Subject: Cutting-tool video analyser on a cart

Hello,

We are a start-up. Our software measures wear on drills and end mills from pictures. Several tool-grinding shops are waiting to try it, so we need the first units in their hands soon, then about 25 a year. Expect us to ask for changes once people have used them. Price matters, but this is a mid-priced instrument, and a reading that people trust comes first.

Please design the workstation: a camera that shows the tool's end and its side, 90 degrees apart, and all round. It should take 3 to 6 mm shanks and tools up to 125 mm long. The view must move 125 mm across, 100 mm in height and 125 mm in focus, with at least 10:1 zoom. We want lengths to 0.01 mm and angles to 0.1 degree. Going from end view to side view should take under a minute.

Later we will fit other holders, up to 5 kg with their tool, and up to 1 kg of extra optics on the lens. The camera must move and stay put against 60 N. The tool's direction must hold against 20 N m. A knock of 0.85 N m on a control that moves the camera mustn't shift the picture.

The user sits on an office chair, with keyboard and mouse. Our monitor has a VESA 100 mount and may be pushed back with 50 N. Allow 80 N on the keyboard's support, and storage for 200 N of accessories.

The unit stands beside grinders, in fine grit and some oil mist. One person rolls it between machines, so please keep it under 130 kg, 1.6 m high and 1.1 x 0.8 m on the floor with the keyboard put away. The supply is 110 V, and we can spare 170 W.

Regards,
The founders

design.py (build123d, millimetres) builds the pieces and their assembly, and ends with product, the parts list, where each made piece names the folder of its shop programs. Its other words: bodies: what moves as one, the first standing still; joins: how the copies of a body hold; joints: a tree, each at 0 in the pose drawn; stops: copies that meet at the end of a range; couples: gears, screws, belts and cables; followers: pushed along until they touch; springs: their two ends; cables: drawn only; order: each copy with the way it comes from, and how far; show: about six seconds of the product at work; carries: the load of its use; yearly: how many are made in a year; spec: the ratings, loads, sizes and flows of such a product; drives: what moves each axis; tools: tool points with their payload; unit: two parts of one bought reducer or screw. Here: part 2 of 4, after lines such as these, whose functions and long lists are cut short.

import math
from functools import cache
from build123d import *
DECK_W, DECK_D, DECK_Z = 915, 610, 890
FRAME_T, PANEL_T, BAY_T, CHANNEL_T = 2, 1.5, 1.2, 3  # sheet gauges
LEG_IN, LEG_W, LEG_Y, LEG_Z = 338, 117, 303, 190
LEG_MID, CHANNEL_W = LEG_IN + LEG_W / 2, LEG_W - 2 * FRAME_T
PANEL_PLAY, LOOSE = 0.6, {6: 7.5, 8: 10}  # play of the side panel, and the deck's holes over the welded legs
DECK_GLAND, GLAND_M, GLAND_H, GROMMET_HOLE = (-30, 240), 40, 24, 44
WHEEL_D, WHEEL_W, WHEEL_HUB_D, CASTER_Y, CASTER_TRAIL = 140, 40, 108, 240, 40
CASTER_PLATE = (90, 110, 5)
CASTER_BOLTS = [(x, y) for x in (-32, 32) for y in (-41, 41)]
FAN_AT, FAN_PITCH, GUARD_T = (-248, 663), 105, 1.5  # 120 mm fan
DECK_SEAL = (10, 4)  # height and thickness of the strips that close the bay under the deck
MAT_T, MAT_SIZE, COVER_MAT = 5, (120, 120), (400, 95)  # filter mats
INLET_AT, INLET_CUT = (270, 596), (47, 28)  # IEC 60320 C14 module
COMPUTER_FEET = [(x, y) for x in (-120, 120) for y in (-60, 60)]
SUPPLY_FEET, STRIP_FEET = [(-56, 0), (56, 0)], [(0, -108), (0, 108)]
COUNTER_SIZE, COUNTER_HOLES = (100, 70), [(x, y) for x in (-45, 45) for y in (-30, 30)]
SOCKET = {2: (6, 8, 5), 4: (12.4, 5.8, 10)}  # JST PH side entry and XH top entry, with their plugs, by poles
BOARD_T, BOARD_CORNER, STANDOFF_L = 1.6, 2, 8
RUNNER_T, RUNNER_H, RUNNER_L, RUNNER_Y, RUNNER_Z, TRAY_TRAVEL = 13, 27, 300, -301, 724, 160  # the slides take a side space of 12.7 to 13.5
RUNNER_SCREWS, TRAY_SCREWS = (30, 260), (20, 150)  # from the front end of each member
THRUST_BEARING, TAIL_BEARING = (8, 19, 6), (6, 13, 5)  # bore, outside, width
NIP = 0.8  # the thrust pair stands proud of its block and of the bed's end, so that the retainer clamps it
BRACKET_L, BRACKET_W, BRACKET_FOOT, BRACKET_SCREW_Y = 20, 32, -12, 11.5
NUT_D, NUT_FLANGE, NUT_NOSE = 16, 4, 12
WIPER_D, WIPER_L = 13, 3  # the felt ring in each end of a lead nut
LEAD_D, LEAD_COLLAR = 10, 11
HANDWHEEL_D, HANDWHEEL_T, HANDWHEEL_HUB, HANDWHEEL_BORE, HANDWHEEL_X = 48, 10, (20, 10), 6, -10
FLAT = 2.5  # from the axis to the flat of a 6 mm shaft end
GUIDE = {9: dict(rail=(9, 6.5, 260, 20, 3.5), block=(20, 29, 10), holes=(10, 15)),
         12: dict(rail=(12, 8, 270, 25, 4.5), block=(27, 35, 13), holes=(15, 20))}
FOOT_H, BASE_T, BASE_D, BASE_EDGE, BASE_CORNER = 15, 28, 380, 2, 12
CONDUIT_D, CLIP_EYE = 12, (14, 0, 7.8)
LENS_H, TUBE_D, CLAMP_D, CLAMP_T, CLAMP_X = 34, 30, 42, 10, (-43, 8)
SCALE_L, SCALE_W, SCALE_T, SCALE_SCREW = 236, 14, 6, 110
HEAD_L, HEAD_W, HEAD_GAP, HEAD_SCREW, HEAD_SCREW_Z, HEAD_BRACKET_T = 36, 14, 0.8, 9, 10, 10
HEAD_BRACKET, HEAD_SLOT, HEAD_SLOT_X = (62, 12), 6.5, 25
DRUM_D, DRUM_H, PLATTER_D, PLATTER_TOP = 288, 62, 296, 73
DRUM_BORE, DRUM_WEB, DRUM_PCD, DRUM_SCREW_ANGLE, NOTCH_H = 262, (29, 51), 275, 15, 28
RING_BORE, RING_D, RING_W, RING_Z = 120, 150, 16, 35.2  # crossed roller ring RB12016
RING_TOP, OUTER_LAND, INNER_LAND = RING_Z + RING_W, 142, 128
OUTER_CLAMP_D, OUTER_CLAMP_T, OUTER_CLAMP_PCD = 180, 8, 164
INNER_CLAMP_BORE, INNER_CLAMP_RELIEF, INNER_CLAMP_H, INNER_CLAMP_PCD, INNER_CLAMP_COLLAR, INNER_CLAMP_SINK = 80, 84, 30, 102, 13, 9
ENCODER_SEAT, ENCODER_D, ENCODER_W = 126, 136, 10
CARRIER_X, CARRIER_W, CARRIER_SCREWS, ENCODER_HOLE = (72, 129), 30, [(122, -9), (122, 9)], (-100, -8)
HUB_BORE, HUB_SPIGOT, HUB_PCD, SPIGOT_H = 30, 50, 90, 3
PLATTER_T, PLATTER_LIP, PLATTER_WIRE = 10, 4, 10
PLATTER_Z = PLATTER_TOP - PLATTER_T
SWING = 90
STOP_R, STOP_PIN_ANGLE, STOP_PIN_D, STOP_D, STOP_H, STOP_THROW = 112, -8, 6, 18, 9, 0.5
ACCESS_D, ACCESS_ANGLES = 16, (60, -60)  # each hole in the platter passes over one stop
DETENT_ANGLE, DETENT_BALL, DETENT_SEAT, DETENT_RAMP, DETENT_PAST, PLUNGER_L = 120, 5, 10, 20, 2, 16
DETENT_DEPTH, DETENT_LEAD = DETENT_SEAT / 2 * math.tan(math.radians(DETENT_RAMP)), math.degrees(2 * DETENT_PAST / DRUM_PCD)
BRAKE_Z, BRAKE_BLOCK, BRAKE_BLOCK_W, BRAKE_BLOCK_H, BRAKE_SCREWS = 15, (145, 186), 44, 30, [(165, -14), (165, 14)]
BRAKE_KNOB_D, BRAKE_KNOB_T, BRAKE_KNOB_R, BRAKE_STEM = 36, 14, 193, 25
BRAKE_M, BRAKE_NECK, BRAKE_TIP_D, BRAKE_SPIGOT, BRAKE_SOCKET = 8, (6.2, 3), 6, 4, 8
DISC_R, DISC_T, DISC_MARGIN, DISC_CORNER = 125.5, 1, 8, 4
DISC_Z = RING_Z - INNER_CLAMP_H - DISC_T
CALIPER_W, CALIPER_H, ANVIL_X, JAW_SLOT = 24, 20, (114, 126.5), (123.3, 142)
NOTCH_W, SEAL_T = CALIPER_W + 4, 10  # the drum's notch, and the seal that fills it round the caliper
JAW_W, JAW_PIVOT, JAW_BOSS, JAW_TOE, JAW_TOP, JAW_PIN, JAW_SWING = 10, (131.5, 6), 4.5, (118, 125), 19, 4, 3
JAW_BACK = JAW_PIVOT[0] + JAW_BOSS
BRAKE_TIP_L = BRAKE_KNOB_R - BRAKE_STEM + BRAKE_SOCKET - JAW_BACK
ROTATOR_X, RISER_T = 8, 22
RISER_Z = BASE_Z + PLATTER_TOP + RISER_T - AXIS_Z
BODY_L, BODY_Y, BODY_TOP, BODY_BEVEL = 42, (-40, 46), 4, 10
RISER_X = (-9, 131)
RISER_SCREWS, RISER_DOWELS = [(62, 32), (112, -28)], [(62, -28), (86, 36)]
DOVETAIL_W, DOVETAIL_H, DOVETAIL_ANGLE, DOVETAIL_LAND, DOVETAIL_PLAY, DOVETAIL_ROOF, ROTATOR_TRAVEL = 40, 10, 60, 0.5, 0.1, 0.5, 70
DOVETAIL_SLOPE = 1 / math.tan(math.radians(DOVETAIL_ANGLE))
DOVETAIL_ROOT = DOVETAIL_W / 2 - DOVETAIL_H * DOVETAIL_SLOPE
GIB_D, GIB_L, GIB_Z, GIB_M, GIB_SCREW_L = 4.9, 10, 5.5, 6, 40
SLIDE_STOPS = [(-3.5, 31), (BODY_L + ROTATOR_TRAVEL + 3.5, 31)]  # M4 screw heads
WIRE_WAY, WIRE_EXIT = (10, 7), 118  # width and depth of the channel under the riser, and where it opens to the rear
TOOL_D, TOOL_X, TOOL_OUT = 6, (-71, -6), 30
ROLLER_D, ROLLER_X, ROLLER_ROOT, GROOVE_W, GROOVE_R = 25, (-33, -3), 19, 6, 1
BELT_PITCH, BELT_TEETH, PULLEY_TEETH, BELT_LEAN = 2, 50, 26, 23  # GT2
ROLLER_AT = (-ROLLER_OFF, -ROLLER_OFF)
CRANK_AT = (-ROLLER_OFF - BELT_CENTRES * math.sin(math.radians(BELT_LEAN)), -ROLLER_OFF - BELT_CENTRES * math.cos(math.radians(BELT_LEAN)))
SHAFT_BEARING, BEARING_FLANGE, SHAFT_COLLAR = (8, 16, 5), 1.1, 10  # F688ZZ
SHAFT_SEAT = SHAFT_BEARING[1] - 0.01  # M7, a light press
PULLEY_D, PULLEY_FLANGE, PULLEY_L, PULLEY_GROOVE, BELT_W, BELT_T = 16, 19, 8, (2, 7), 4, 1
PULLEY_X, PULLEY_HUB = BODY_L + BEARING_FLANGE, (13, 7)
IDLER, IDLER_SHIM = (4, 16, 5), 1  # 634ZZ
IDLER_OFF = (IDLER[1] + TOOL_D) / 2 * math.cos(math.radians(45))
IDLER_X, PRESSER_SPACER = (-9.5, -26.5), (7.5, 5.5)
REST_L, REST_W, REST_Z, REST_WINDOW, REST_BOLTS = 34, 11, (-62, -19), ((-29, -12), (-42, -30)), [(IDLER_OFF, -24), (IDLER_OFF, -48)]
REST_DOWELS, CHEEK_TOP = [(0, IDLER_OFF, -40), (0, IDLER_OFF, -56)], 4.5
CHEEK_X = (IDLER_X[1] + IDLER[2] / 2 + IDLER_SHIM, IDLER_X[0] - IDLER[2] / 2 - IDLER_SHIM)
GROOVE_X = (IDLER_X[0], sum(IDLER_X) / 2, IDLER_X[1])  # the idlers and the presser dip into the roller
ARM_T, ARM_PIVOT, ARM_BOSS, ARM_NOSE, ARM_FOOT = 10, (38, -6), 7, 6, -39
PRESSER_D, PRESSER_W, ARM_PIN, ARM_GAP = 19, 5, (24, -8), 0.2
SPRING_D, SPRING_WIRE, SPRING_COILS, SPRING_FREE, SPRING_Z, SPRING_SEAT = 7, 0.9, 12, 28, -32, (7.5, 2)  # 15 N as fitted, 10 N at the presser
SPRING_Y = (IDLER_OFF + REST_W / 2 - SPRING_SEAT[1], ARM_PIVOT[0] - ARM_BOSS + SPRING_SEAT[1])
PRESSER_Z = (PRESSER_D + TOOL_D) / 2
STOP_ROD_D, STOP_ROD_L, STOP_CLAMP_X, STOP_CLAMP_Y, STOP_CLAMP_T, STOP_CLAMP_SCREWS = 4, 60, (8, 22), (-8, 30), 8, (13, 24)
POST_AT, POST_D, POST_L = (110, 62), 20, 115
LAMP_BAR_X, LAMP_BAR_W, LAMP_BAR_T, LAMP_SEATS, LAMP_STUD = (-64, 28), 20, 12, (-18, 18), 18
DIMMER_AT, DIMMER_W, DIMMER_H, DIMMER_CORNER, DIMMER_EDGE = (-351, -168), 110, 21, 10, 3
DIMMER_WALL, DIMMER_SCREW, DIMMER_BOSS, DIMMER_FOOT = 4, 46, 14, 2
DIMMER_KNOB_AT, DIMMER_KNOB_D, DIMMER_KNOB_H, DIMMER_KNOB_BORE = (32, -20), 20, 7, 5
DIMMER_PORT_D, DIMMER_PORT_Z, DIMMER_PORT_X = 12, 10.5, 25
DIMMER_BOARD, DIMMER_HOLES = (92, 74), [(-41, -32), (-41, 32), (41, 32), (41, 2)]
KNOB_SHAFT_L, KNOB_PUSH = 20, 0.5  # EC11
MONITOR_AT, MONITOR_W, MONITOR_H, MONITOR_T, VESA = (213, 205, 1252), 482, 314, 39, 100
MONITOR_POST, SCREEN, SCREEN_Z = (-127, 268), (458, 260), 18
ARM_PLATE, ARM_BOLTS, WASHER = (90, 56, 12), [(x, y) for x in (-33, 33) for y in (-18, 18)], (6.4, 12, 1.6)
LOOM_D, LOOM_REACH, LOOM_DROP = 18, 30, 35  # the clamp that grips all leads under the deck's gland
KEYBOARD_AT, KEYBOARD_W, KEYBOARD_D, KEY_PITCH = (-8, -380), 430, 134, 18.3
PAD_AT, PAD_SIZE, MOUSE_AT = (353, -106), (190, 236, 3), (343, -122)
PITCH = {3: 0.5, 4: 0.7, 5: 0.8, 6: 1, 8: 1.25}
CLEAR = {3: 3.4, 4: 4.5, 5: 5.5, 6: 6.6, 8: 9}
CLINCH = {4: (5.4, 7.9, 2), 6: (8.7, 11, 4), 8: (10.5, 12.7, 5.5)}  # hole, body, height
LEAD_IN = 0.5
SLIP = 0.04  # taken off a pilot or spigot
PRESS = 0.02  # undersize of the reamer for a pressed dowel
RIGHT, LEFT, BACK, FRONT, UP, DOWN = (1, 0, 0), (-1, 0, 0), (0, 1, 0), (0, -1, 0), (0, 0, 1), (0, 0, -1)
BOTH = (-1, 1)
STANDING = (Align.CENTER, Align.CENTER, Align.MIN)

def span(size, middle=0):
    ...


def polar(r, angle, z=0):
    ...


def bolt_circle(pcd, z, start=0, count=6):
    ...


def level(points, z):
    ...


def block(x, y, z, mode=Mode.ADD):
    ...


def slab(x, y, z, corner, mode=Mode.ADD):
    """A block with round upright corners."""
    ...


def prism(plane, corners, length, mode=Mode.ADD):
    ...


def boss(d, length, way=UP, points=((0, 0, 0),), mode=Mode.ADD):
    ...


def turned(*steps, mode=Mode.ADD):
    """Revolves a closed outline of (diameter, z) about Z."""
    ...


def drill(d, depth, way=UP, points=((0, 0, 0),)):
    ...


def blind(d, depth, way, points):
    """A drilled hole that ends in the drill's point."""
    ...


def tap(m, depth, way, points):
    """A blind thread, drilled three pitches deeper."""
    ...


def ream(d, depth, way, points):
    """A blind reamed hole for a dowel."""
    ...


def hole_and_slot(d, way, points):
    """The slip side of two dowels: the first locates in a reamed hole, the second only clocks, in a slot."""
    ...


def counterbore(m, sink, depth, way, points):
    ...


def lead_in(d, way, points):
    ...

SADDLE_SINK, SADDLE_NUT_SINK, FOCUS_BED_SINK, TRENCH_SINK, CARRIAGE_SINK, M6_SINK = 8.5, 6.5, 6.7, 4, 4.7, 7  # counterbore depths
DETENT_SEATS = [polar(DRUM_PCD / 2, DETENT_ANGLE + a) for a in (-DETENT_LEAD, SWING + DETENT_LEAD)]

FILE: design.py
def make_head_carrier():
    """Carries the swivel's read head; it is set on its slots, or drawn out, through the drum's port"""
    with BuildPart() as carrier:
        slab(CARRIER_X, span(CARRIER_W), (0, HEAD_BRACKET_T), 2)
        with BuildSketch(), Locations(*CARRIER_SCREWS):
            SlotOverall(HEAD_SLOT, CLEAR[4])
        extrude(amount=HEAD_BRACKET_T, mode=Mode.SUBTRACT)
        drill(3, HEAD_BRACKET_T, UP, [(ENCODER_D / 2 + HEAD_GAP + HEAD_SCREW_Z, s * HEAD_SCREW, 0) for s in BOTH])  # M3
    return carrier.part


def make_outer_clamp_ring():
    with BuildPart() as ring:
        turned((OUTER_LAND, 0), (OUTER_CLAMP_D, 0), (OUTER_CLAMP_D, OUTER_CLAMP_T - 1), (OUTER_CLAMP_D - 2, OUTER_CLAMP_T), (OUTER_LAND, OUTER_CLAMP_T))
        counterbore(4, 4.5, OUTER_CLAMP_T, DOWN, bolt_circle(OUTER_CLAMP_PCD, OUTER_CLAMP_T))
    return ring.part


def make_hub():
    """Joins platter and bearing; z = 0 on the bearing's inner ring"""
    top, foot, spigot, pilot = PLATTER_Z - RING_TOP, 0.2 - RING_W, HUB_SPIGOT - SLIP, INNER_CLAMP_BORE - SLIP
    with BuildPart() as hub:
        turned((HUB_BORE, foot - 4), (pilot - 1, foot - 4), (pilot, foot - 4 + LEAD_IN), (pilot, foot), (RING_BORE - 1, foot), (RING_BORE, foot + LEAD_IN), (RING_BORE, 0),
               (INNER_LAND, 0), (INNER_LAND, top), (spigot, top), (spigot, top + SPIGOT_H - LEAD_IN), (spigot - 1, top + SPIGOT_H), (HUB_BORE, top + SPIGOT_H))
        tap(6, 11, DOWN, bolt_circle(HUB_PCD, top, 30))
        tap(6, 11, UP, bolt_circle(INNER_CLAMP_PCD, foot))
    return hub.part


def make_inner_clamp_ring():
    """Clamps the bearing's inner ring, and carries the encoder ring and the brake disc"""
    relief = INNER_CLAMP_RELIEF
    with BuildPart() as ring:
        turned((relief, -INNER_CLAMP_H), (ENCODER_SEAT - 1, -INNER_CLAMP_H), (ENCODER_SEAT, LEAD_IN - INNER_CLAMP_H), (ENCODER_SEAT, -INNER_CLAMP_COLLAR),
               (INNER_LAND + 2, -INNER_CLAMP_COLLAR), (INNER_LAND + 2, 0), (INNER_CLAMP_BORE + 1, 0), (INNER_CLAMP_BORE, -LEAD_IN), (INNER_CLAMP_BORE, -5), (relief, -5))
        counterbore(6, INNER_CLAMP_SINK, INNER_CLAMP_H, UP, bolt_circle(INNER_CLAMP_PCD, -INNER_CLAMP_H))
        tap(4, 9, UP, bolt_circle(INNER_CLAMP_PCD, -INNER_CLAMP_H, 30))
    return ring.part


def make_brake_disc():
    """A sector that is stiff against turning, and gives in height to lie on the caliper's anvil"""
    with BuildPart() as disc:
        with BuildSketch() as outline:
            Circle(DISC_R)
            Polygon((0, 0), *[polar(2 * DISC_R, a)[:2] for a in (-DISC_MARGIN, SWING / 2, SWING + DISC_MARGIN)], align=None, mode=Mode.INTERSECT)
            Circle(ENCODER_SEAT / 2)
            fillet(outline.edges().filter_by(GeomType.LINE).vertices(), DISC_CORNER)
        extrude(amount=DISC_T)
        drill(INNER_CLAMP_RELIEF, DISC_T)
        drill(CLEAR[4], DISC_T, UP, bolt_circle(INNER_CLAMP_PCD, 0, 30))
    return disc.part


def on_platter(points, z):
    return [(ROTATOR_X + x, y, z) for x, y in points]


def make_platter():
    recess = SPIGOT_H + LEAD_IN
    with BuildPart() as platter:
        turned((0, recess), (HUB_SPIGOT, recess), (HUB_SPIGOT, LEAD_IN), (HUB_SPIGOT + 1, 0), (DRUM_D + 2, 0), (DRUM_D + 2, -PLATTER_LIP),
               (PLATTER_D, -PLATTER_LIP), (PLATTER_D, PLATTER_T - 1), (PLATTER_D - 2, PLATTER_T), (0, PLATTER_T))
        counterbore(6, 6.5, PLATTER_T, DOWN, bolt_circle(HUB_PCD, PLATTER_T, 30))
        drill(6, PLATTER_T, UP, on_platter(RISER_SCREWS, 0))  # M6
        drill(5 - PRESS, PLATTER_T, UP, on_platter(RISER_DOWELS, 0))  # reamed
        drill(STOP_PIN_D - PRESS, PLATTER_T, UP, [polar(STOP_R, STOP_PIN_ANGLE)])  # reamed
        drill(ACCESS_D, PLATTER_T, UP, [polar(STOP_R, a) for a in ACCESS_ANGLES])
        drill(WIRE_WAY[0], PLATTER_T, UP, [(PLATTER_WIRE, 0, 0)])
        counterbore(6, 6.5, PLATTER_T, UP, on_platter([POST_AT], 0))
        with Locations(*DETENT_SEATS):
            Cone(DETENT_SEAT / 2, 0, DETENT_DEPTH, align=STANDING, mode=Mode.SUBTRACT)
    return platter.part


def make_swivel_stop():
    """An eccentric: turned on its screw, it trims the end of the swing"""
    with BuildPart() as stop:
        turned((0, 0), (STOP_D, 0), (STOP_D, STOP_H - LEAD_IN), (STOP_D - 1, STOP_H), (0, STOP_H))
        counterbore(5, 5.5, STOP_H, DOWN, [(STOP_THROW, 0, STOP_H)])
        blind(2, 5, DOWN, [(-6.5, 0, STOP_H)])  # for a setting pin
    return stop.part


def make_clamp_block():
    """Its nose reaches into the drum as the caliper's anvil and fork; the origin is on the swivel axis."""
    (inner, outer), (nose, fork) = BRAKE_BLOCK, ANVIL_X
    with BuildPart() as clamp:
        with BuildSketch() as plan:
            with Locations((outer, 0)):
                Rectangle(outer - inner - 4.5, BRAKE_BLOCK_W, align=(Align.MAX, Align.CENTER))
                Rectangle(outer - nose, CALIPER_W, align=(Align.MAX, Align.CENTER))
            fillet(plan.vertices(), 4.5)
        extrude(amount=BRAKE_BLOCK_H)
        block((nose, inner), span(CALIPER_W), (CALIPER_H, BRAKE_BLOCK_H), Mode.SUBTRACT)
        block((nose, fork), span(CALIPER_W), (DISC_Z, CALIPER_H), Mode.SUBTRACT)
        prism(Plane.XZ.offset(-CALIPER_W / 2), [(nose, DISC_Z - LEAD_IN), (nose + LEAD_IN, DISC_Z), (nose, DISC_Z)], CALIPER_W, Mode.SUBTRACT)
        slab(JAW_SLOT, span(JAW_W + 0.2), (0, CALIPER_H), 4.2, Mode.SUBTRACT)
        drill(JAW_PIN - PRESS, CALIPER_W, BACK, [(JAW_PIVOT[0], -CALIPER_W / 2, JAW_PIVOT[1])])  # reamed in line
        drill(BRAKE_M - PITCH[BRAKE_M], outer - JAW_BACK, LEFT, [(outer, 0, BRAKE_Z)])
        drill(BRAKE_M, BRAKE_STEM - 3, LEFT, [(outer, 0, BRAKE_Z)])  # tapped for the knob
        counterbore(5, 10, BRAKE_BLOCK_H, DOWN, level(BRAKE_SCREWS, BRAKE_BLOCK_H))
    return clamp.part


def make_clamp_jaw():
    """A bell crank: pushed from behind, its toe presses the disc on the anvil"""
    (x, z), (toe, heel), sole = JAW_PIVOT, JAW_TOE, DISC_Z + DISC_T
    with BuildPart() as jaw:
        with BuildSketch(Plane.XZ) as outline:
            Polygon((toe, sole), (x - JAW_BOSS, sole), (x - JAW_BOSS, z - JAW_BOSS), (JAW_BACK, z - JAW_BOSS), (JAW_BACK, JAW_TOP), (heel, JAW_TOP), (toe, sole + 6), align=None)
            fillet(outline.vertices().filter_by(lambda v: v.Y < sole - 1), 1.5)
        extrude(amount=JAW_W / 2, both=True)
        drill(JAW_PIN + SLIP, JAW_W, BACK, [(x, -JAW_W / 2, z)])  # reamed
    return jaw.part


def make_notch_seal():
    """Cut from rubber sheet; it straddles the caliper and fills the drum's notch"""
    x = (BRAKE_BLOCK[0] - SEAL_T, BRAKE_BLOCK[0])
    with BuildPart() as seal:
        block(x, span(NOTCH_W), (0, NOTCH_H))
        block(x, span(CALIPER_W), (0, CALIPER_H), Mode.SUBTRACT)
    return seal.part


def make_clamp_knob():
    neck, relief = BRAKE_NECK
    with BuildPart() as knob:
        turned((0, -BRAKE_STEM), (neck, -BRAKE_STEM), (BRAKE_M, 0.9 - BRAKE_STEM), (BRAKE_M, -relief), (neck, -relief), (neck, 0), (BRAKE_KNOB_D - 3, 0), (BRAKE_KNOB_D, 1.5),
               (BRAKE_KNOB_D, BRAKE_KNOB_T - 1.5), (BRAKE_KNOB_D - 3, BRAKE_KNOB_T), (0, BRAKE_KNOB_T))
        drill(BRAKE_SPIGOT, BRAKE_SOCKET + LEAD_IN, UP, [(0, 0, -BRAKE_STEM)])
    return knob.part


def make_clamp_tip():
    """Carries the knob's thrust to the jaw"""
    shoulder, spigot = BRAKE_TIP_L - BRAKE_SOCKET, BRAKE_SPIGOT - 0.1
    with BuildPart() as tip:
        turned((0, 0), (BRAKE_TIP_D - 2, 0), (BRAKE_TIP_D, 1), (BRAKE_TIP_D, shoulder),
               (spigot, shoulder), (spigot, BRAKE_TIP_L - LEAD_IN), (spigot - 1, BRAKE_TIP_L), (0, BRAKE_TIP_L))
    return tip.part


# ======== Tool rotator and lamps


def dovetail(x, z, height, play, mode):
    """Stands on the level z and runs along x; its front flank is the datum, and the play is at the rear."""
    top = DOVETAIL_ROOT + height * DOVETAIL_SLOPE
    prism(Plane.YZ.offset(x[0]), [(-DOVETAIL_ROOT, z), (DOVETAIL_ROOT + play, z), (top + play, z + height), (-top, z + height)], x[1] - x[0], mode)


def make_riser():
    wide, deep = WIRE_WAY[0] + 2, WIRE_WAY[1]
    inlet = PLATTER_WIRE - ROTATOR_X
    with BuildPart() as riser:
        dovetail(RISER_X, 0, DOVETAIL_H, 0, Mode.ADD)
        slab(RISER_X, span(DOVETAIL_W - 2 * DOVETAIL_LAND), (0, DOVETAIL_H), 2, Mode.INTERSECT)  # lands, and lead-ins at both ends
        slab(RISER_X, BODY_Y, (-RISER_T, 0), 5)
        with BuildSketch(Plane.XY.offset(-RISER_T)) as channel:
            with Locations((WIRE_EXIT + wide / 2, -wide / 2)):
                Rectangle(WIRE_EXIT - inlet + wide, wide, align=(Align.MAX, Align.MIN))
                Rectangle(wide, BODY_Y[1] + 2 * wide, align=(Align.MAX, Align.MIN))
            fillet(channel.vertices(), 5.5)
        extrude(amount=deep, mode=Mode.SUBTRACT)
        counterbore(6, M6_SINK, RISER_T, DOWN, level(RISER_SCREWS, 0))
        tap(4, 9, DOWN, level(SLIDE_STOPS, 0))
        hole_and_slot(5, UP, level(RISER_DOWELS, -RISER_T))
    return riser.part


def make_rotator_body():
    shafts, clamp = [(0, *ROLLER_AT), (0, *CRANK_AT)], sum(STOP_CLAMP_X) / 2
    with BuildPart() as body:
        block((0, BODY_L), BODY_Y, (RISER_Z, BODY_TOP))
        chamfer(body.edges().filter_by(Axis.X).group_by(Axis.Z)[-1].sort_by(Axis.Y)[0], BODY_BEVEL)
        drill(SHAFT_SEAT, BODY_L, RIGHT, shafts)  # bored in one pass
        lead_in(SHAFT_SEAT, RIGHT, shafts)
        lead_in(SHAFT_SEAT, LEFT, [(BODY_L, y, z) for _, y, z in shafts])
        drill(STOP_ROD_D + 0.1, BODY_L, RIGHT)
        tap(5, 12, RIGHT, [(0, y, z) for y, z in (*REST_BOLTS, ARM_PIVOT)])
        ream(4 - PRESS, 6, RIGHT, REST_DOWELS)
        ream(6 - PRESS, 10, RIGHT, [(0, *ARM_PIN)])
        dovetail((0, BODY_L), RISER_Z, DOVETAIL_H + DOVETAIL_ROOF, DOVETAIL_PLAY, Mode.SUBTRACT)
        block((0, BODY_L), span(2 * (DOVETAIL_ROOT + DOVETAIL_LAND)), (RISER_Z, RISER_Z + DOVETAIL_H), Mode.SUBTRACT)
        gib = [(BODY_L / 2, BODY_Y[1], RISER_Z + GIB_Z)]
        drill(GIB_M - PITCH[GIB_M], BODY_Y[1], FRONT, gib)
        drill(GIB_M, 21, FRONT, gib)  # tapped for the lock screw
        drill(CLEAR[3], BODY_TOP, DOWN, [(clamp, 0, BODY_TOP)])
        tap(3, 6, DOWN, [(clamp + 3, y, BODY_TOP) for y in STOP_CLAMP_SCREWS])
    return body.part


def make_gib():
    """A brass plug between the lock screw and the dovetail's flank"""
    with BuildPart() as gib:
        boss(GIB_D, GIB_L + GIB_D, FRONT, [(0, GIB_L, 0)])
        split(bisect_by=Plane((0, 0, 0), z_dir=(0, 1, -DOVETAIL_SLOPE)))
    return gib.part


def shaft_end(length):
    """The journal through both bearings and the 6 mm end for pulley and handwheel, as (diameter, z)."""
    journal, step = SHAFT_BEARING[0], PULLEY_X - 0.3
    end = HANDWHEEL_BORE - 0.02
    return [(SHAFT_COLLAR, -BEARING_FLANGE), (journal, -BEARING_FLANGE), (journal, step - 0.3), (journal - 0.6, step),
            (end, step), (end, length - LEAD_IN), (end - 1, length), (0, length)]


def make_roller(grinding_stock=0):
    (nose, heel), lands = ROLLER_X, ROLLER_D + 2 * grinding_stock
    with BuildPart() as roller:
        turned((0, nose), (ROLLER_D - 1, nose), (lands, nose + LEAD_IN), (lands, heel - LEAD_IN), (ROLLER_D - 1, heel), (SHAFT_COLLAR, heel), *shaft_end(PULLEY_X + PULLEY_L + PULLEY_HUB[1]))
        for x in GROOVE_X:
            a, b = span(GROOVE_W, x)
            turned((ROLLER_ROOT, a), (lands, a), (lands, b), (ROLLER_ROOT, b), mode=Mode.SUBTRACT)
        circles = roller.edges().filter_by(GeomType.CIRCLE)
        neck = circles.filter_by_position(Axis.Z, heel, heel).sort_by(SortBy.RADIUS)[0]
        fillet([neck, *circles.filter_by(lambda e: abs(2 * e.radius - ROLLER_ROOT) < 0.01)], GROOVE_R)
        block(span(HANDWHEEL_BORE), (FLAT, HANDWHEEL_BORE), (PULLEY_X + PULLEY_L, PULLEY_X + PULLEY_L + PULLEY_HUB[1]), Mode.SUBTRACT)
    return roller.part


def make_crank_shaft():
    length = PULLEY_X + PULLEY_L + HANDWHEEL_HUB[1] + HANDWHEEL_T
    with BuildPart() as shaft:
        turned((0, ROLLER_X[1]), (SHAFT_COLLAR, ROLLER_X[1]), *shaft_end(length))
        block(span(HANDWHEEL_BORE), (FLAT, HANDWHEEL_BORE), (PULLEY_X + 1, length), Mode.SUBTRACT)
    return shaft.part


def make_rest_block():
    """Dowelled to the body. Both idlers run on one axle in its cheek, and form the tool's vee with the roller."""
    (low, high), (a, b), top, rear = REST_Z, CHEEK_X, CHEEK_TOP - IDLER_OFF, IDLER_OFF + REST_W / 2
    (x0, x1), (z0, z1) = REST_WINDOW
    with BuildPart() as rest:
        with BuildSketch(Plane.XZ.offset(-rear)) as outline:
            Polygon((-REST_L, low), (0, low), (0, high), (b, high), (b, top), (a, top), (a, high), (-REST_L, high), align=None)
            fillet(outline.vertices().filter_by(lambda v: abs(v.Y - high) < 0.01 and a - 1 < v.X < b + 1), 3.5)
            with Locations(((x0 + x1) / 2, (z0 + z1) / 2)):
                RectangleRounded(x1 - x0, z1 - z0, 3.5, mode=Mode.SUBTRACT)
        extrude(amount=REST_W)
        drill(IDLER[0] - PRESS, REST_L, LEFT, [(0, IDLER_OFF, -IDLER_OFF)])  # reamed square to the seat
        drill(CLEAR[5], REST_L, LEFT, [(0, y, z) for y, z in REST_BOLTS])
        hole_and_slot(4, LEFT, REST_DOWELS)
        drill(*SPRING_SEAT, FRONT, [(-ARM_T / 2, rear, SPRING_Z)])
    return rest.part


def make_presser_spacer():
    d, length = PRESSER_SPACER
    with BuildPart() as sleeve:
        turned((CLEAR[5], 0), (d, 0), (d, length - 0.3), (d - 0.6, length), (CLEAR[5], length))
    return sleeve.part


def make_hold_down_arm():
    """The spring at its foot presses the presser on the tool; the thumb screw limits its drop, and screwed down holds it open."""
    y, z = ARM_PIVOT
    with BuildPart() as arm:
        with BuildSketch(Plane.YZ.offset(0.05)) as outline:
            with Locations((0, PRESSER_Z)):
                Circle(ARM_NOSE)
                Rectangle(y + ARM_BOSS, 2 * ARM_NOSE, align=(Align.MIN, Align.CENTER))
            with Locations((y, ARM_FOOT)):
                Rectangle(2 * ARM_BOSS, PRESSER_Z - ARM_FOOT, align=(Align.CENTER, Align.MIN))
            fillet(outline.vertices().filter_by(lambda v: abs(v.X - y) < ARM_BOSS + 1), 3.1)
        extrude(amount=ARM_T - 0.1)
        drill(6, ARM_T, RIGHT, [(0, y, z)])  # H7 on the shoulder screw
        drill(5, ARM_T, RIGHT, [(0, 0, PRESSER_Z)])  # M5
        drill(4, 2 * ARM_NOSE, DOWN, [(ARM_T / 2, ARM_PIN[0], PRESSER_Z + ARM_NOSE)])  # M4
        drill(*SPRING_SEAT, BACK, [(ARM_T / 2, y - ARM_BOSS, SPRING_Z)])
    return arm.part


def make_presser_spring():
    with BuildPart() as spring:
        boss(SPRING_D, SPRING_Y[1] - SPRING_Y[0])
        drill(SPRING_D - 2 * SPRING_WIRE, SPRING_Y[1] - SPRING_Y[0])
    return spring.part


def make_stop_clamp():
    middle = sum(STOP_CLAMP_X) / 2
    with BuildPart() as clamp:
        slab(STOP_CLAMP_X, STOP_CLAMP_Y, (0, STOP_CLAMP_T), 3)
        drill(3, STOP_CLAMP_T, UP, [(middle, 0, 0)])  # M3 thumb screw
        drill(CLEAR[3], STOP_CLAMP_T, UP, [(middle + 3, y, 0) for y in STOP_CLAMP_SCREWS])
    return clamp.part


def make_stop_rod():
    with BuildPart() as rod:
        boss(STOP_ROD_D, STOP_ROD_L)
    return rod.part


def make_lamp_post():
    with BuildPart() as post:
        boss(POST_D, POST_L)
        chamfer(post.edges().filter_by(GeomType.CIRCLE), LEAD_IN)
        tap(6, 15, UP, [(0, 0, 0)])
        tap(6, 15, DOWN, [(0, 0, POST_L)])
    return post.part


def make_lamp_bar():
    with BuildPart() as bar:
        slab(LAMP_BAR_X, span(LAMP_BAR_W), (0, LAMP_BAR_T), 6)
        counterbore(6, M6_SINK, LAMP_BAR_T, DOWN, [(0, 0, LAMP_BAR_T)])
        drill(8, LAMP_BAR_T, UP, [(x, 0, 0) for x in (*LAMP_SEATS, LAMP_BAR_X[0] + LAMP_BAR_W / 2)])  # M8, one spare
    return bar.part


# ======== Dimmer and boards

DIMMER_SCREWS = [(s * DIMMER_SCREW, t * DIMMER_SCREW) for s in BOTH for t in BOTH]


def make_dimmer_case():
    with BuildPart() as case:
        with BuildSketch() as plan:
            Rectangle(DIMMER_W, DIMMER_W)
            chamfer(plan.vertices(), DIMMER_CORNER)
        extrude(amount=DIMMER_H)
        chamfer(case.edges().group_by(Axis.Z)[-1], DIMMER_EDGE)
        with BuildSketch() as room:
            Rectangle(DIMMER_W - 2 * DIMMER_WALL, DIMMER_W - 2 * DIMMER_BOSS)
            Rectangle(DIMMER_W - 2 * DIMMER_BOSS, DIMMER_W - 2 * DIMMER_WALL)
            fillet(room.vertices(), 4.5)
        extrude(amount=DIMMER_H - 3, mode=Mode.SUBTRACT)
        tap(3, 8, UP, level(DIMMER_SCREWS, 0))
        drill(7.5, DIMMER_WALL, DOWN, level([DIMMER_KNOB_AT], DIMMER_H))
        drill(DIMMER_PORT_D, DIMMER_WALL, FRONT, [(DIMMER_PORT_X, DIMMER_W / 2, DIMMER_PORT_Z)])
    return case.part


def make_dimmer_floor():
    with BuildPart() as floor:
        with BuildSketch() as plan:
            Rectangle(DIMMER_W, DIMMER_W)
            chamfer(plan.vertices(), DIMMER_CORNER)
        extrude(amount=-PANEL_T)
        drill(CLEAR[3], PANEL_T, DOWN, level(DIMMER_SCREWS, 0))
        drill(4.2, PANEL_T, DOWN, level(DIMMER_HOLES, 0))  # M3 clinch standoffs
    return floor.part


def make_dimmer_knob():
    with BuildPart() as knob:
        turned((0, 0), (DIMMER_KNOB_D, 0), (DIMMER_KNOB_D, DIMMER_KNOB_H - 1), (DIMMER_KNOB_D - 2, DIMMER_KNOB_H), (0, DIMMER_KNOB_H))
        drill(6, DIMMER_KNOB_BORE)
        drill(3, DIMMER_KNOB_D / 2, FRONT, [(0, DIMMER_KNOB_D / 2, 3)])  # M3 set screw
    return knob.part


def laminate(size, holes):
    slab(span(size[0]), span(size[1]), (0, BOARD_T), BOARD_CORNER)
    drill(3.2, BOARD_T, UP, level(holes, 0))


def make_dimmer_board():
    x, y = DIMMER_KNOB_AT
    with BuildPart() as board:
        laminate(DIMMER_BOARD, DIMMER_HOLES)
        drill(2.6, BOARD_T, UP, [(x + 0.25, y + s * 5.6, 0) for s in BOTH])  # the lugs of an EC11 encoder
    return board.part


def make_counter_board():
    with BuildPart() as board:
        laminate(COUNTER_SIZE, COUNTER_HOLES)
    return board.part


# ======== Bought parts

CAP_HEAD = {3: (5.5, 2.5), 4: (7, 3), 5: (8.5, 4), 6: (10, 5)}  # ISO 4762: head, key
BUTTON_HEAD = {3: (5.7, 1.65, 2), 4: (7.6, 2.2, 2.5), 6: (10.5, 3.3, 4), 8: (14, 4.4, 5)}  # ISO 7380: head, height, key
HEX_HEAD = {4: (7, 2.8)}  # ISO 4017: across flats, height
THUMB_HEAD = {3: (12, 2.5, 6, 5), 4: (16, 3.5, 8, 6), 5: (20, 4, 10, 7.5), 6: (24, 5, 12, 10)}  # knurled head, its height, collar, its height


def hexagon(across_flats, z, mode=Mode.ADD):
    with BuildSketch(Plane.XY.offset(z[0])) as flats:
        RegularPolygon(across_flats / 2, 6, major_radius=False)
    extrude(flats.sketch, z[1] - z[0], mode=mode)


@cache
def make_screw(standard, m, length):
    with BuildPart() as screw:
        turned((0, -length), (0.8 * m, -length), (m, 0.1 * m - length), (m, 0), (0, 0))
        if standard == "ISO4762":
            head, key = CAP_HEAD[m]
            boss(head, m)
            hexagon(key, (m / 2, m), Mode.SUBTRACT)
        elif standard == "ISO7380":
            head, high, key = BUTTON_HEAD[m]
            turned((0, 0), (head, 0), (head, 0.15 * high), (0.9 * head, 0.4 * high), (0.45 * head, high), (0, high))
            hexagon(key, (0.4 * high, high), Mode.SUBTRACT)
        elif standard == "ISO4017":
            flats, high = HEX_HEAD[m]
            hexagon(flats, (0, high))
        elif standard == "ISO4026":
            hexagon(m / 2, (-m / 2, 0), Mode.SUBTRACT)
        else:
            head, high, collar, neck = THUMB_HEAD[m]
            turned((0, 0), (collar, 0), (collar, neck), (head, neck), (head, neck + high - LEAD_IN), (head - 1, neck + high), (0, neck + high))
    return screw.part


@cache
def make_ring(bore, d, width):
    """A washer, a standoff or one ring of a bearing."""
    with BuildPart() as ring:
        boss(d, width)
        drill(bore, width)
    return ring.part


@cache
def make_nut(m, across_flats, height):
    with BuildPart() as nut:
        hexagon(across_flats, (0, height))
        drill(m, height)
    return nut.part


@cache
def make_clinch_nut(m):
    hole, body, high = CLINCH[m]
    with BuildPart() as nut:
        turned((m, -0.9), (hole, -0.9), (hole, 0), (body, 0), (body, high), (m, high))
    return nut.part


@cache
def make_dowel(d, length):
    with BuildPart() as dowel:
        boss(d, length)
        chamfer(dowel.edges().filter_by(GeomType.CIRCLE), LEAD_IN)
    return dowel.part


def make_shoulder_screw():
    """ISO 7379, shoulder 6 f9 x 10."""
    with BuildPart() as screw:
        turned((0, -9.5), (5, -9.5), (5, 0), (5.96, 0), (5.96, ARM_T), (10, ARM_T), (10, ARM_T + 4.5), (0, ARM_T + 4.5))
        hexagon(3, (ARM_T + 2, ARM_T + 4.5), Mode.SUBTRACT)
    return screw.part


def caster_plate():
    w, d, t = CASTER_PLATE
    slab(span(w), span(d), (-t, 0), 8)
    drill(CLEAR[8], t, DOWN, level(CASTER_BOLTS, 0))


def caster_fork(top, trail):
    """Crown, cheeks and axle; the origin is the middle of the caster's mounting face."""
    axle, gap = WHEEL_D / 2 - LEG_Z, WHEEL_W / 2 + 2
    block((-26, 26), (-gap - 4, gap + 4), (top - 5, top))
    for y in (-gap, gap + 4):
        prism(Plane.XZ.offset(-y), [(-26, top), (trail - 16, axle - trail / 6), (trail + 16, axle + trail / 6), (26, top)], 4)
        boss(35, 4, FRONT, [(trail, y, axle)])
    boss(12, 2 * gap, BACK, [(trail, -gap, axle)])
    for s in BOTH:
        boss(19, 7, (0, s, 0), [(trail, s * (gap + 4), axle)])


def make_rigid_fork():
    with BuildPart() as fork:
        caster_plate()
        caster_fork(-CASTER_PLATE[2], 0)
        drill(10, 80, BACK, [(0, -40, -72)])
    return fork.part


def make_swivel_plate():
    with BuildPart() as plate:
        caster_plate()
        turned((0, -5), (66, -5), (66, -12), (16, -12), (16, -25.2), (26, -25.2), (26, -29), (0, -29))
    return plate.part


def make_swivel_fork():
    with BuildPart() as fork:
        boss(70, 8, DOWN, [(0, 0, -12.1)])
        caster_fork(-20.1, CASTER_TRAIL)
        drill(16.1, 30, DOWN)
        prism(Plane.XZ.offset(-18), [(-24, -21), (-56, -21), (-88, -39), (-88, -44), (-54, -26), (-24, -26)], 36)  # brake lever
        slab((-120, -82), span(56), (-45, -38), 5)  # its pedal
        prism(Plane.XZ.offset(-14), [(-40, -24), (-52, -24), (-54, -70), (-68, -112), (-62, -114), (-46, -72)], 28)  # release tongue
        boss(9, 34, BACK, [(-47, -17, -42)])  # its rivet
    return fork.part


def make_wheel_hub():
    half = WHEEL_W / 2
    side = [(12.1, half + 1.8), (34, half + 1.8), (38, 7), (WHEEL_HUB_D - 22, 7), (WHEEL_HUB_D - 16, half), (WHEEL_HUB_D, half)]
    with BuildPart() as hub:
        turned(*side, *[(d, -z) for d, z in reversed(side)])
        Cylinder(WHEEL_HUB_D / 2 + 4, half)  # the rib that keys the tyre
    return hub.part


def make_tyre():
    with BuildPart() as tyre:
        Cylinder(WHEEL_D / 2, WHEEL_W)
        fillet(tyre.edges().filter_by(GeomType.CIRCLE), 11)
        Cylinder(WHEEL_HUB_D / 2, WHEEL_W, mode=Mode.SUBTRACT)
        Cylinder(WHEEL_HUB_D / 2 + 4, WHEEL_W / 2, mode=Mode.SUBTRACT)
    return tyre.part


def make_outer_runner():
    with BuildPart() as runner:
        block((0, 10), (0, RUNNER_L), span(RUNNER_H))
        block((1.5, 8.5), (2, RUNNER_L - 2), span(RUNNER_H - 5), Mode.SUBTRACT)
        block((8.5, 10), (0, RUNNER_L), span(RUNNER_H - 10), Mode.SUBTRACT)
        drill(CLEAR[4], 2, RIGHT, [(0, y, 0) for y in RUNNER_SCREWS])
    return runner.part


def make_inner_runner():
    with BuildPart() as runner:
        block((8.6, RUNNER_T), (0, RUNNER_L - 2), span(RUNNER_H - 10.2))
        block((1.6, 8.4), (TRAY_TRAVEL + 2, RUNNER_L - 2), span(RUNNER_H - 5.1))  # ball cage
        block((8.4, 8.6), (TRAY_TRAVEL + 2, RUNNER_L - 2), span(RUNNER_H - 10.2))
        block((1.6, 4.2), (0, RUNNER_L), span(10), Mode.SUBTRACT)
        drill(4, RUNNER_T, RIGHT, [(0, y, 0) for y in TRAY_SCREWS])
        drill(9, RUNNER_T, RIGHT, [(0, TRAY_TRAVEL + RUNNER_SCREWS[0], 0)])
    return runner.part


def make_trim(length):
    with BuildPart() as trim:
        block(span(7), span(length), (-7, 3))
        fillet(trim.edges().filter_by(Axis.Y).group_by(Axis.Z)[-1], 2.5)
        block(span(FRAME_T), span(length), (-7, 0), Mode.SUBTRACT)
    return trim.part


def make_grommet(hole, t, leads=()):
    """Open, or with a web that is slit to a hole for each lead, so that plugs stay on"""
    lip = hole / 10 + 1
    with BuildPart() as grommet:
        turned((hole - lip, 1.5), (hole + lip, 1.5), (hole + lip, 0), (hole, 0), (hole, -t), (hole + lip, -t), (hole + lip, -t - 1.5), (hole - lip, -t - 1.5))
        if leads:
            boss(hole - 1, t, DOWN)
            drill(CLEAR[3], t, DOWN, leads)
    return grommet.part


def make_deck_gland():
    """Its halves close round leads that have their plugs on, and its insert seals each; drawn as one, with one bore"""
    with BuildPart() as gland:
        turned((LOOM_D, -14), (GLAND_M, -14), (GLAND_M, 0), (GLAND_M + 12, 0), (GLAND_M + 12, GLAND_H - 6), (GLAND_M, GLAND_H), (LOOM_D, GLAND_H))
    return gland.part


def make_isolating_foot():
    with BuildPart() as foot:
        turned((0, 0), (25, 0), (25, 3), (22, FOOT_H / 2), (25, FOOT_H - 3), (25, FOOT_H), (6, FOOT_H), (6, FOOT_H + 10), (0, FOOT_H + 10))
        drill(6, 8)
    return foot.part


def make_access_plug():
    with BuildPart() as plug:
        turned((0, -7), (ACCESS_D - 1, -7), (ACCESS_D + 0.3, -6), (ACCESS_D + 0.3, 0), (ACCESS_D + 2, 0), (ACCESS_D + 1, 0.6), (0, 0.6))
    return plug.part

def make_cable_clamp():
    """A rubber-lined ring on an M6 boss."""
    with BuildPart() as clamp:
        Cylinder(LOOM_D / 2 + 4, 20)
        boss(12, LOOM_REACH, LEFT)
        Cylinder(LOOM_D / 2, 20, mode=Mode.SUBTRACT)
        drill(6, 10, RIGHT, [(-LOOM_REACH, 0, 0)])
    return clamp.part


def make_panel_shim():
    with BuildPart() as shim:
        slab((-12, 24), span(25), (0, PANEL_PLAY), 3)
        drill(CLEAR[8], PANEL_PLAY)
        block((-12, 0), span(CLEAR[8]), (0, PANEL_PLAY), Mode.SUBTRACT)
    return shim.part


def make_cable_tie():
    with BuildPart() as tie:
        boss(9.6, 2.5)
        block((0, 8.5), span(4.5), (0, 2.5))
        drill(7.6, 2.5)
    return tie.part


def make_deck_seal():
    high, t = DECK_SEAL
    with BuildPart() as seal:
        block((-LEG_IN, LEG_IN), (0, t), (-high, 0))
    return seal.part


def make_filter_mat(size):
    with BuildPart() as mat:
        block(span(size[0]), (0, MAT_T), span(size[1]))
    return mat.part


def make_fan_guard():
    with BuildPart() as guard:
        slab(span(120), span(120), (0, GUARD_T), 6)
        drill(114, GUARD_T)
        with GridLocations(0, 6, 1, 18):
            Box(116, 1.5, GUARD_T, align=STANDING)
        drill(CLEAR[4], GUARD_T, UP, [(x, y, 0) for x in span(FAN_PITCH) for y in span(FAN_PITCH)])
    return guard.part


def make_bumper():
    with BuildPart() as bumper:
        turned((0, 0), (10, 0), (8.4, -DIMMER_FOOT), (0, -DIMMER_FOOT))
    return bumper.part


def make_rail(size):
    w, h, length, pitch, sink = GUIDE[size]["rail"]
    with BuildPart() as rail:
        block((0, length), span(w), (0, h))
        for s in BOTH:
            block((0, length), (s * (w / 2 - 0.8), s * w / 2), (h - 3, h - 1.5), Mode.SUBTRACT)
        counterbore(3, sink, h, DOWN, [(x, 0, h) for x in range(10, length, pitch)])
    return rail.part


def make_guide_block(size):
    (w, h, *_), (wide, long, high), (a, b) = GUIDE[size].values()
    with BuildPart() as guide:
        block(span(long), span(wide), (2, high - 0.5))
        block(span(long - 9), span(wide), (2, high))
        block(span(long), span(w + 0.06), (0, h + 0.03), Mode.SUBTRACT)
        for s in BOTH:
            block(span(long), (s * (w / 2 - 0.7), s * (w / 2 + 1)), (h - 2.97, h - 1.53))
        drill(3, 4, DOWN, [(x, y, high) for x in span(a) for y in span(b)])
    return guide.part


def make_lead_screw(tail_block):
    """Bought with its ends machined; z = 0 at the thrust block's outer face."""
    journal, shoulder, tail = THRUST_BEARING[0], 2 * THRUST_BEARING[2] - NIP, tail_block + 1
    start, end = HANDWHEEL_X - HANDWHEEL_HUB[1] - HANDWHEEL_T, HANDWHEEL_BORE - 0.02
    with BuildPart() as screw:
        turned((0, start), (end - 1, start), (end, start + LEAD_IN), (end, HANDWHEEL_X), (journal, HANDWHEEL_X), (journal, shoulder), (LEAD_COLLAR, shoulder), (LEAD_COLLAR, shoulder + 6),
               (LEAD_D, shoulder + 6), (LEAD_D, tail - 1), (8, tail - 1), (8, tail), (TAIL_BEARING[0], tail), (TAIL_BEARING[0], tail + 5.5), (5, tail + 6), (0, tail + 6))
        block(span(HANDWHEEL_BORE), (FLAT, HANDWHEEL_BORE), (start, HANDWHEEL_X - 1), Mode.SUBTRACT)
    return screw.part


def make_lead_nut():
    with BuildPart() as nut:
        boss(NUT_D - SLIP, 14 + NUT_FLANGE + NUT_NOSE, RIGHT, [(-14, 0, 0)])
        block((0, NUT_FLANGE), span(30), span(20))
        drill(LEAD_D, 40, RIGHT, [(-14, 0, 0)])
        drill(WIPER_D, WIPER_L, RIGHT, [(-14, 0, 0)])
        drill(WIPER_D, WIPER_L, LEFT, [(NUT_FLANGE + NUT_NOSE, 0, 0)])
        drill(CLEAR[3], NUT_FLANGE, RIGHT, [(0, s * BRACKET_SCREW_Y, 0) for s in BOTH])
    return nut.part


def make_lock_nut():
    with BuildPart() as nut:
        boss(LEAD_COLLAR, 3)
        hexagon(12, (3, 8))
        drill(THRUST_BEARING[0], 8)
    return nut.part


def make_flanged_ring():
    _, d, width = SHAFT_BEARING
    with BuildPart() as ring:
        turned((11, BEARING_FLANGE - width), (d, BEARING_FLANGE - width), (d, 0), (d + 2, 0), (d + 2, BEARING_FLANGE), (11, BEARING_FLANGE))
    return ring.part


def make_scale():
    with BuildPart() as spar:
        block(span(SCALE_L), span(SCALE_W), (0, SCALE_T))
        block(span(SCALE_L - 32), span(6), (SCALE_T - 0.3, SCALE_T), Mode.SUBTRACT)
        counterbore(3, 3, SCALE_T, DOWN, [(s * SCALE_SCREW, 0, SCALE_T) for s in BOTH])
    return spar.part


def make_read_head():
    """It reads at z = 0 and its screws go in at y = 0."""
    with BuildPart() as head:
        block(span(HEAD_L), (0, HEAD_W), (0, HEAD_W))
        boss(6, 5, RIGHT, [(HEAD_L / 2, HEAD_W / 2, HEAD_W / 2)])
        drill(CLEAR[3], HEAD_W, BACK, [(s * HEAD_SCREW, 0, HEAD_SCREW_Z) for s in BOTH])
    return head.part


# The optics lie along z, from the camera's C-mount face (1 inch x 32)
C_MOUNT, C_PITCH, CAMERA_X = 25.4, 25.4 / 32, -362
TUBE_L, ZOOM_RING, ZOOM_L, AUX_L, AUX_D, LIGHT_D, LIGHT_T = 78, (85, 101), 167, 25, 38, 86, 19
LIGHT_Z, LIGHT_SCREW_ANGLES, LIGHT_SCREW_Z, LIGHT_COLLAR, LIGHT_GROOVE = 10, (90, 210, 330), -5, 50, 35
LIGHT_LEAD_ANGLE = 225  # the lead leaves toward the front and stays above the ring's lowest point


def make_camera():
    with BuildPart() as camera:
        slab(span(33), span(33), (-29, 0), 3)
        drill(C_MOUNT, 6, DOWN)
        slab(span(9, -5), span(18), (-42, -29), 2)  # screw-locked USB plug
    return camera.part


def make_zoom_lens():
    a, b = ZOOM_RING
    with BuildPart() as lens:
        turned((0, -4), (C_MOUNT, -4), (C_MOUNT, 0), (TUBE_D, 0), (TUBE_D, TUBE_L), (36, TUBE_L), (36, a), (32, a), (32, b), (36, b), (36, 140), (34, 141), (34, ZOOM_L), (0, ZOOM_L))
        drill(28, 5, DOWN, [(0, 0, ZOOM_L)])
    return lens.part


def make_zoom_ring():
    width = ZOOM_RING[1] - ZOOM_RING[0] - 0.1
    with BuildPart() as ring:
        boss(42, width)
        drill(32.1, width)
        drill(2, width, UP, bolt_circle(43, 0, count=24))
    return ring.part


def make_aux_lens():
    a, b = span(3.1, LIGHT_Z + LIGHT_SCREW_Z)
    with BuildPart() as lens:
        turned((0, -4), (28, -4), (28, 0), (AUX_D, 0), (AUX_D, AUX_L), (30, AUX_L), (28, AUX_L - 3), (0, AUX_L - 2))
        turned((LIGHT_GROOVE, a), (AUX_D, a), (AUX_D, b), (LIGHT_GROOVE, b), mode=Mode.SUBTRACT)  # for the ring light's screws
    return lens.part


def make_ring_light():
    with BuildPart() as light:
        turned((AUX_D + 0.2, -9), (LIGHT_COLLAR, -9), (LIGHT_COLLAR, 2), (LIGHT_D - 6, 2), (LIGHT_D, 5), (LIGHT_D, LIGHT_T - 5),
               (46, LIGHT_T - 5), (46, LIGHT_T - 3), (50, LIGHT_T - 3), (50, LIGHT_T - 2), (AUX_D + 0.2, LIGHT_T - 2))
        for a in LIGHT_SCREW_ANGLES:
            drill(3, 8, polar(-1, a), [polar(LIGHT_COLLAR / 2, a, LIGHT_SCREW_Z)])
    return light.part


def make_diffuser():
    with BuildPart() as diffuser:
        turned((46, 0), (LIGHT_D, 0), (LIGHT_D, 4), (LIGHT_D - 4, 5), (50, 2), (46, 2))
    return diffuser.part


def make_plunger():
    with BuildPart() as plunger:
        boss(8, PLUNGER_L, DOWN)
        drill(DETENT_BALL + 0.06, 5, DOWN)
    return plunger.part


def make_detent_ball():
    with BuildPart() as ball:
        Sphere(DETENT_BALL / 2)
    return ball.part


def toothed_pulley():
    a, b = PULLEY_GROOVE
    turned((0, 0), (SHAFT_COLLAR, 0), (SHAFT_COLLAR, 1), (PULLEY_FLANGE, 1), (PULLEY_FLANGE, a), (PULLEY_D, a), (PULLEY_D, b),
           (PULLEY_FLANGE, b), (PULLEY_FLANGE, PULLEY_L), (0, PULLEY_L))
    drill(1.1, b - a, UP, bolt_circle(PULLEY_D - 0.4, a, count=PULLEY_TEETH))


def make_roller_pulley():
    d, length = PULLEY_HUB
    with BuildPart() as pulley:
        toothed_pulley()
        boss(d, length, UP, [(0, 0, PULLEY_L)])
        drill(HANDWHEEL_BORE, PULLEY_L + length)
        drill(3, d / 2, FRONT, [(0, d / 2, PULLEY_L + length / 2)])
    return pulley.part


def make_crank_pulley():
    with BuildPart() as pulley:
        toothed_pulley()
        drill(HANDWHEEL_BORE, PULLEY_L)
        block(span(HANDWHEEL_BORE), (FLAT + 0.02, HANDWHEEL_BORE / 2), (PULLEY_GROOVE[0], PULLEY_L))  # flat of the D-bore
    return pulley.part


def make_belt():
    """The teeth of the belt are left off"""
    (y0, z0), (y1, z1) = ROLLER_AT, CRANK_AT
    centres, lean = math.hypot(y1 - y0, z1 - z0), math.degrees(math.atan2(z1 - z0, y1 - y0))
    with BuildPart() as belt:
        with BuildSketch(Plane.YZ):
            with Locations(((y0 + y1) / 2, (z0 + z1) / 2)):
                SlotCenterToCenter(centres, PULLEY_D + 2 * BELT_T, rotation=lean)
                SlotCenterToCenter(centres, PULLEY_D, rotation=lean, mode=Mode.SUBTRACT)
        extrude(amount=BELT_W / 2, both=True)
    return belt.part


def make_drill_under_test():
    length = TOOL_X[1] - TOOL_X[0]
    with BuildPart() as tool:
        turned((0, 0), (TOOL_D - 1, 0), (TOOL_D, LEAD_IN), (TOOL_D, length - 1.5), (0, length))
        drill(4, 24, DOWN, [(s * 2.8, 0, length) for s in BOTH])
    return tool.part


def make_gooseneck(points, aim):
    with BuildPart() as lamp:
        with BuildLine() as neck:
            Spline(*points, tangents=[UP, aim])
        with BuildSketch(Plane(points[0])):
            Circle(3)
        sweep(path=neck.line)
        turned((0, -LAMP_STUD), (8, -LAMP_STUD), (8, 0), (13, 0), (13, 10), (8, points[0][2] + 1), (0, points[0][2] + 1))
        boss(10, 28, aim, [Vector(points[-1]) - Vector(aim).normalized()])
    return lamp.part


def make_encoder_body():
    with BuildPart() as encoder:
        block(span(12), span(12), (0, 6.5))
        boss(7, 11.5)
        drill(6.06, 9.5 + KNOB_PUSH, DOWN, [(0, 0, 11.5)])
    return encoder.part


def make_encoder_shaft():
    with BuildPart() as shaft:
        boss(6, KNOB_SHAFT_L - 2, UP, [(0, 0, 2)])
        block(span(6), (1.5, 3), (KNOB_SHAFT_L - 7, KNOB_SHAFT_L), Mode.SUBTRACT)
    return shaft.part


def make_monitor():
    with BuildPart() as monitor:
        block(span(MONITOR_W), (0, 18), span(MONITOR_H))
        fillet(monitor.edges().filter_by(Axis.Y), 5)
        with BuildSketch(Plane.XZ.offset(-18)):
            RectangleRounded(MONITOR_W - 40, MONITOR_H - 40, 20)
        with BuildSketch(Plane.XZ.offset(-MONITOR_T)):
            RectangleRounded(MONITOR_W - 160, MONITOR_H - 130, 20)
        loft()
        block(span(SCREEN[0] + 2), (0, 3), span(SCREEN[1] + 2, SCREEN_Z), Mode.SUBTRACT)
        block(span(MONITOR_W), (0, 1), span(1.5, 36 - MONITOR_H / 2), Mode.SUBTRACT)  # seam of the speaker bar
        drill(7, 1, BACK, [(MONITOR_W / 2 - 14, 0, 14 - MONITOR_H / 2)])
        drill(4, 9, FRONT, [(x, MONITOR_T, z) for x in span(VESA) for z in span(VESA)])
    return monitor.part


def make_screen():
    with BuildPart() as screen:
        block(span(SCREEN[0]), (1, 3), span(SCREEN[1], SCREEN_Z))
    return screen.part


def make_monitor_arm():
    """Foot, slanting link, knuckle, head link and VESA 100 plate; the origin is under the foot."""
    x, y, z = MONITOR_AT[0] - MONITOR_POST[0], MONITOR_AT[1] + MONITOR_T - MONITOR_POST[1], MONITOR_AT[2] - DECK_Z
    shoulder, slope, reach = 92, 36, 300
    elbow = (reach * math.cos(math.radians(slope)), shoulder + reach * math.sin(math.radians(slope)))
    with BuildPart() as arm:
        with BuildSketch(Plane.XZ):
            with Locations((elbow[0] / 2, (shoulder + elbow[1]) / 2)):
                SlotCenterToCenter(reach, 42, rotation=slope)
        extrude(amount=15, both=True)
        fillet(arm.edges().filter_by(Plane.XZ), 7)
        slab(span(ARM_PLATE[0]), span(ARM_PLATE[1]), (0, ARM_PLATE[2]), 10)
        boss(38, shoulder - 8)
        boss(26, 38, BACK, [(0, -19, shoulder), (elbow[0], -19, elbow[1])])
        boss(28, z + 18 - elbow[1], UP, [(elbow[0], 0, elbow[1])])
        block((elbow[0], x + 16), span(20), span(26, z))
        block(span(32, x), (y + 3, 0), span(40, z))
        block(span(VESA + 16, x), (y, y + 3), span(VESA + 16, z))
        drill(CLEAR[4], 3, BACK, [(x + i, y, z + k) for i in span(VESA) for k in span(VESA)])
        drill(6, ARM_PLATE[2], UP, level(ARM_BOLTS, 0))
    return arm.part


# Key widths by row from the front, in pitches; a negative number is a gap
KEY_ROWS = [[1.25] * 3 + [6.25] + [1.25] * 4 + [-0.3, 1, 1, 1, -0.3, 2, 1, 1],
            [2.25] + [1] * 10 + [2.75, -1.3, 1, -1.3] + [1] * 4,
            [1.75] + [1] * 11 + [2.25, -3.6] + [1] * 4,
            [1.5] + [1] * 12 + [1.5, -0.3, 1, 1, 1, -0.3] + [1] * 4,
            [1] * 13 + [2, -0.3, 1, 1, 1, -0.3] + [1] * 4,
            [1, -1] + [1] * 4 + [-0.5] + [1] * 4 + [-0.5] + [1] * 4 + [-0.3, 1, 1, 1, -1.3, 1, 1, 1]]


def make_keyboard():
    with BuildPart() as keyboard:
        slab(span(KEYBOARD_W), span(KEYBOARD_D), (0, 12), 6)
        chamfer(keyboard.edges().group_by(Axis.Z)[-1], 1.5)
        with BuildSketch(Plane.XY.offset(12)):
            for row, widths in enumerate(KEY_ROWS):
                x, y = -11.3 * KEY_PITCH, (row - 2.7 + 0.3 * (row == 5)) * KEY_PITCH
                for w in widths:
                    if w > 0:
                        with Locations((x + w * KEY_PITCH / 2, y)):
                            Rectangle(w * KEY_PITCH - 3.5, KEY_PITCH - 3.5)
                    x += abs(w) * KEY_PITCH
        extrude(amount=4)
    return keyboard.part


def make_mouse():
    with BuildPart() as mouse:
        for z, wide, long, y in ((0, 56, 106, 0), (10, 61, 113, 0), (22, 55, 96, -4), (31, 38, 62, -10), (35, 12, 20, -13)):
            with BuildSketch(Plane((0, y, z))):
                Ellipse(wide / 2, long / 2)
        loft()
        boss(20, 7, RIGHT, [(-3.5, 28, 21)])
    return mouse.part


def make_mouse_pad():
    w, d, t = PAD_SIZE
    with BuildPart() as pad:
        slab(span(w), span(d), (0, t), 18)
    return pad.part


def make_fan():
    with BuildPart() as fan:
        slab(span(120), span(120), (0, 25), 6)
        drill(115, 25)
        boss(42, 25)
        block(span(118), span(5), (22, 25))
        with PolarLocations(37, 7), Locations(Location((0, 0, 11), (30, 0, 0))):
            Box(36, 26, 1.5)
        corners = [(x, y, 0) for x in span(FAN_PITCH) for y in span(FAN_PITCH)]
        drill(CLEAR[4], 25, UP, corners)
    return fan.part


def cased(size, feet):
    """A unit's case on a mounting plate with ears."""
    w, d, h = size
    slab(span(w), span(d), (0, h), 3)
    slab(span(max(w, 2 * feet[-1][0] + 14)), span(max(d, 2 * feet[-1][1] + 14)), (0, 2), 3)
    drill(CLEAR[4], 2, UP, level(feet, 0))


COMPUTER_PORTS, PORT_HIGH = (-90, -60, -30, 0, 30, 60), 25


def make_computer():
    with BuildPart() as computer:
        cased((222, 170, 60), COMPUTER_FEET)
        for x in range(-96, 97, 12):
            block(span(6, x), span(170), (50, 60), Mode.SUBTRACT)
        for x in COMPUTER_PORTS:  # plugs: mains, video, camera, counter, keyboard, mouse
            block(span(16, x), (85, 100), span(10, PORT_HIGH))
    return computer.part


def make_power_supply():
    with BuildPart() as supply:
        cased((99, 82, 30), SUPPLY_FEET)
        block(span(50), (41, 53), (4, 18))  # covered terminal strip
    return supply.part


OUTLETS, STRIP_H, PLUG_H = (-70, -25, 20, 65), 34, 22


def plug_pins(y, z, mode):
    """NEMA 5-15: two blades and the earth pin."""
    for x in span(12.7):
        block(span(1.5, x), span(6.35, y + 6), (z - 16, z), mode)
    boss(4.75, 20, DOWN, [(0, y - 5.9, z)], mode)


def make_outlet_strip():
    with BuildPart() as strip:
        cased((44, 200, STRIP_H), STRIP_FEET)
        for y in OUTLETS:
            plug_pins(y, STRIP_H, Mode.SUBTRACT)
    return strip.part


def make_mains_plug():
    with BuildPart() as plug:
        slab(span(24), span(28), (0, PLUG_H), 5)
        plug_pins(0, 0, Mode.ADD)
    return plug.part


def make_mains_inlet():
    w, h = INLET_CUT
    with BuildPart() as inlet:
        block(span(w + 4), (0, 2.5), span(h + 4))
        block(span(w), (-28, 0), span(h))
        block(span(12), (-BAY_T - 3, -BAY_T), span(h + 0.8))  # catches
        block((-21, 3), (-14, 2.5), span(17), Mode.SUBTRACT)
        block((9, 20), (2.5, 6), span(18))  # rocker
    return inlet.part


def make_conduit_clip():
    with BuildPart() as clip:
        block((-5, CLIP_EYE[0]), span(12), (0, 1.5))
        boss(CONDUIT_D + 2.6, 12, BACK, [(CLIP_EYE[0], -6, CLIP_EYE[2])])
        drill(CONDUIT_D + 0.2, 12, BACK, [(CLIP_EYE[0], -6, CLIP_EYE[2])])
        drill(CLEAR[4], 1.5)
    return clip.part


def make_socket(poles):
    w, d, h = SOCKET[poles]
    with BuildPart() as socket:
        block(span(w), span(d), (0, h))
        block(span(w / 3), (d / 2 - 0.8, d / 2), (h - 1.5, h), Mode.SUBTRACT)  # key
    return socket.part


def make_clinch_stud(m, length):
    with BuildPart() as stud:
        boss(m, length)
    return stud.part


# ======== Places

ALONG = Plane.YZ.location  # lays a turned piece along x
SIDES = [Rot(0, 0, 180), Location()]
CASTERS = [Pos(s * LEG_MID, t * CASTER_Y, LEG_Z) for s in BOTH for t in BOTH]  # two rigid, two swivelling
WHEELS = [at * Pos(CASTER_TRAIL * (k > 1), 0, WHEEL_D / 2 - LEG_Z) * Rot(90, 0, 0) for k, at in enumerate(CASTERS)]
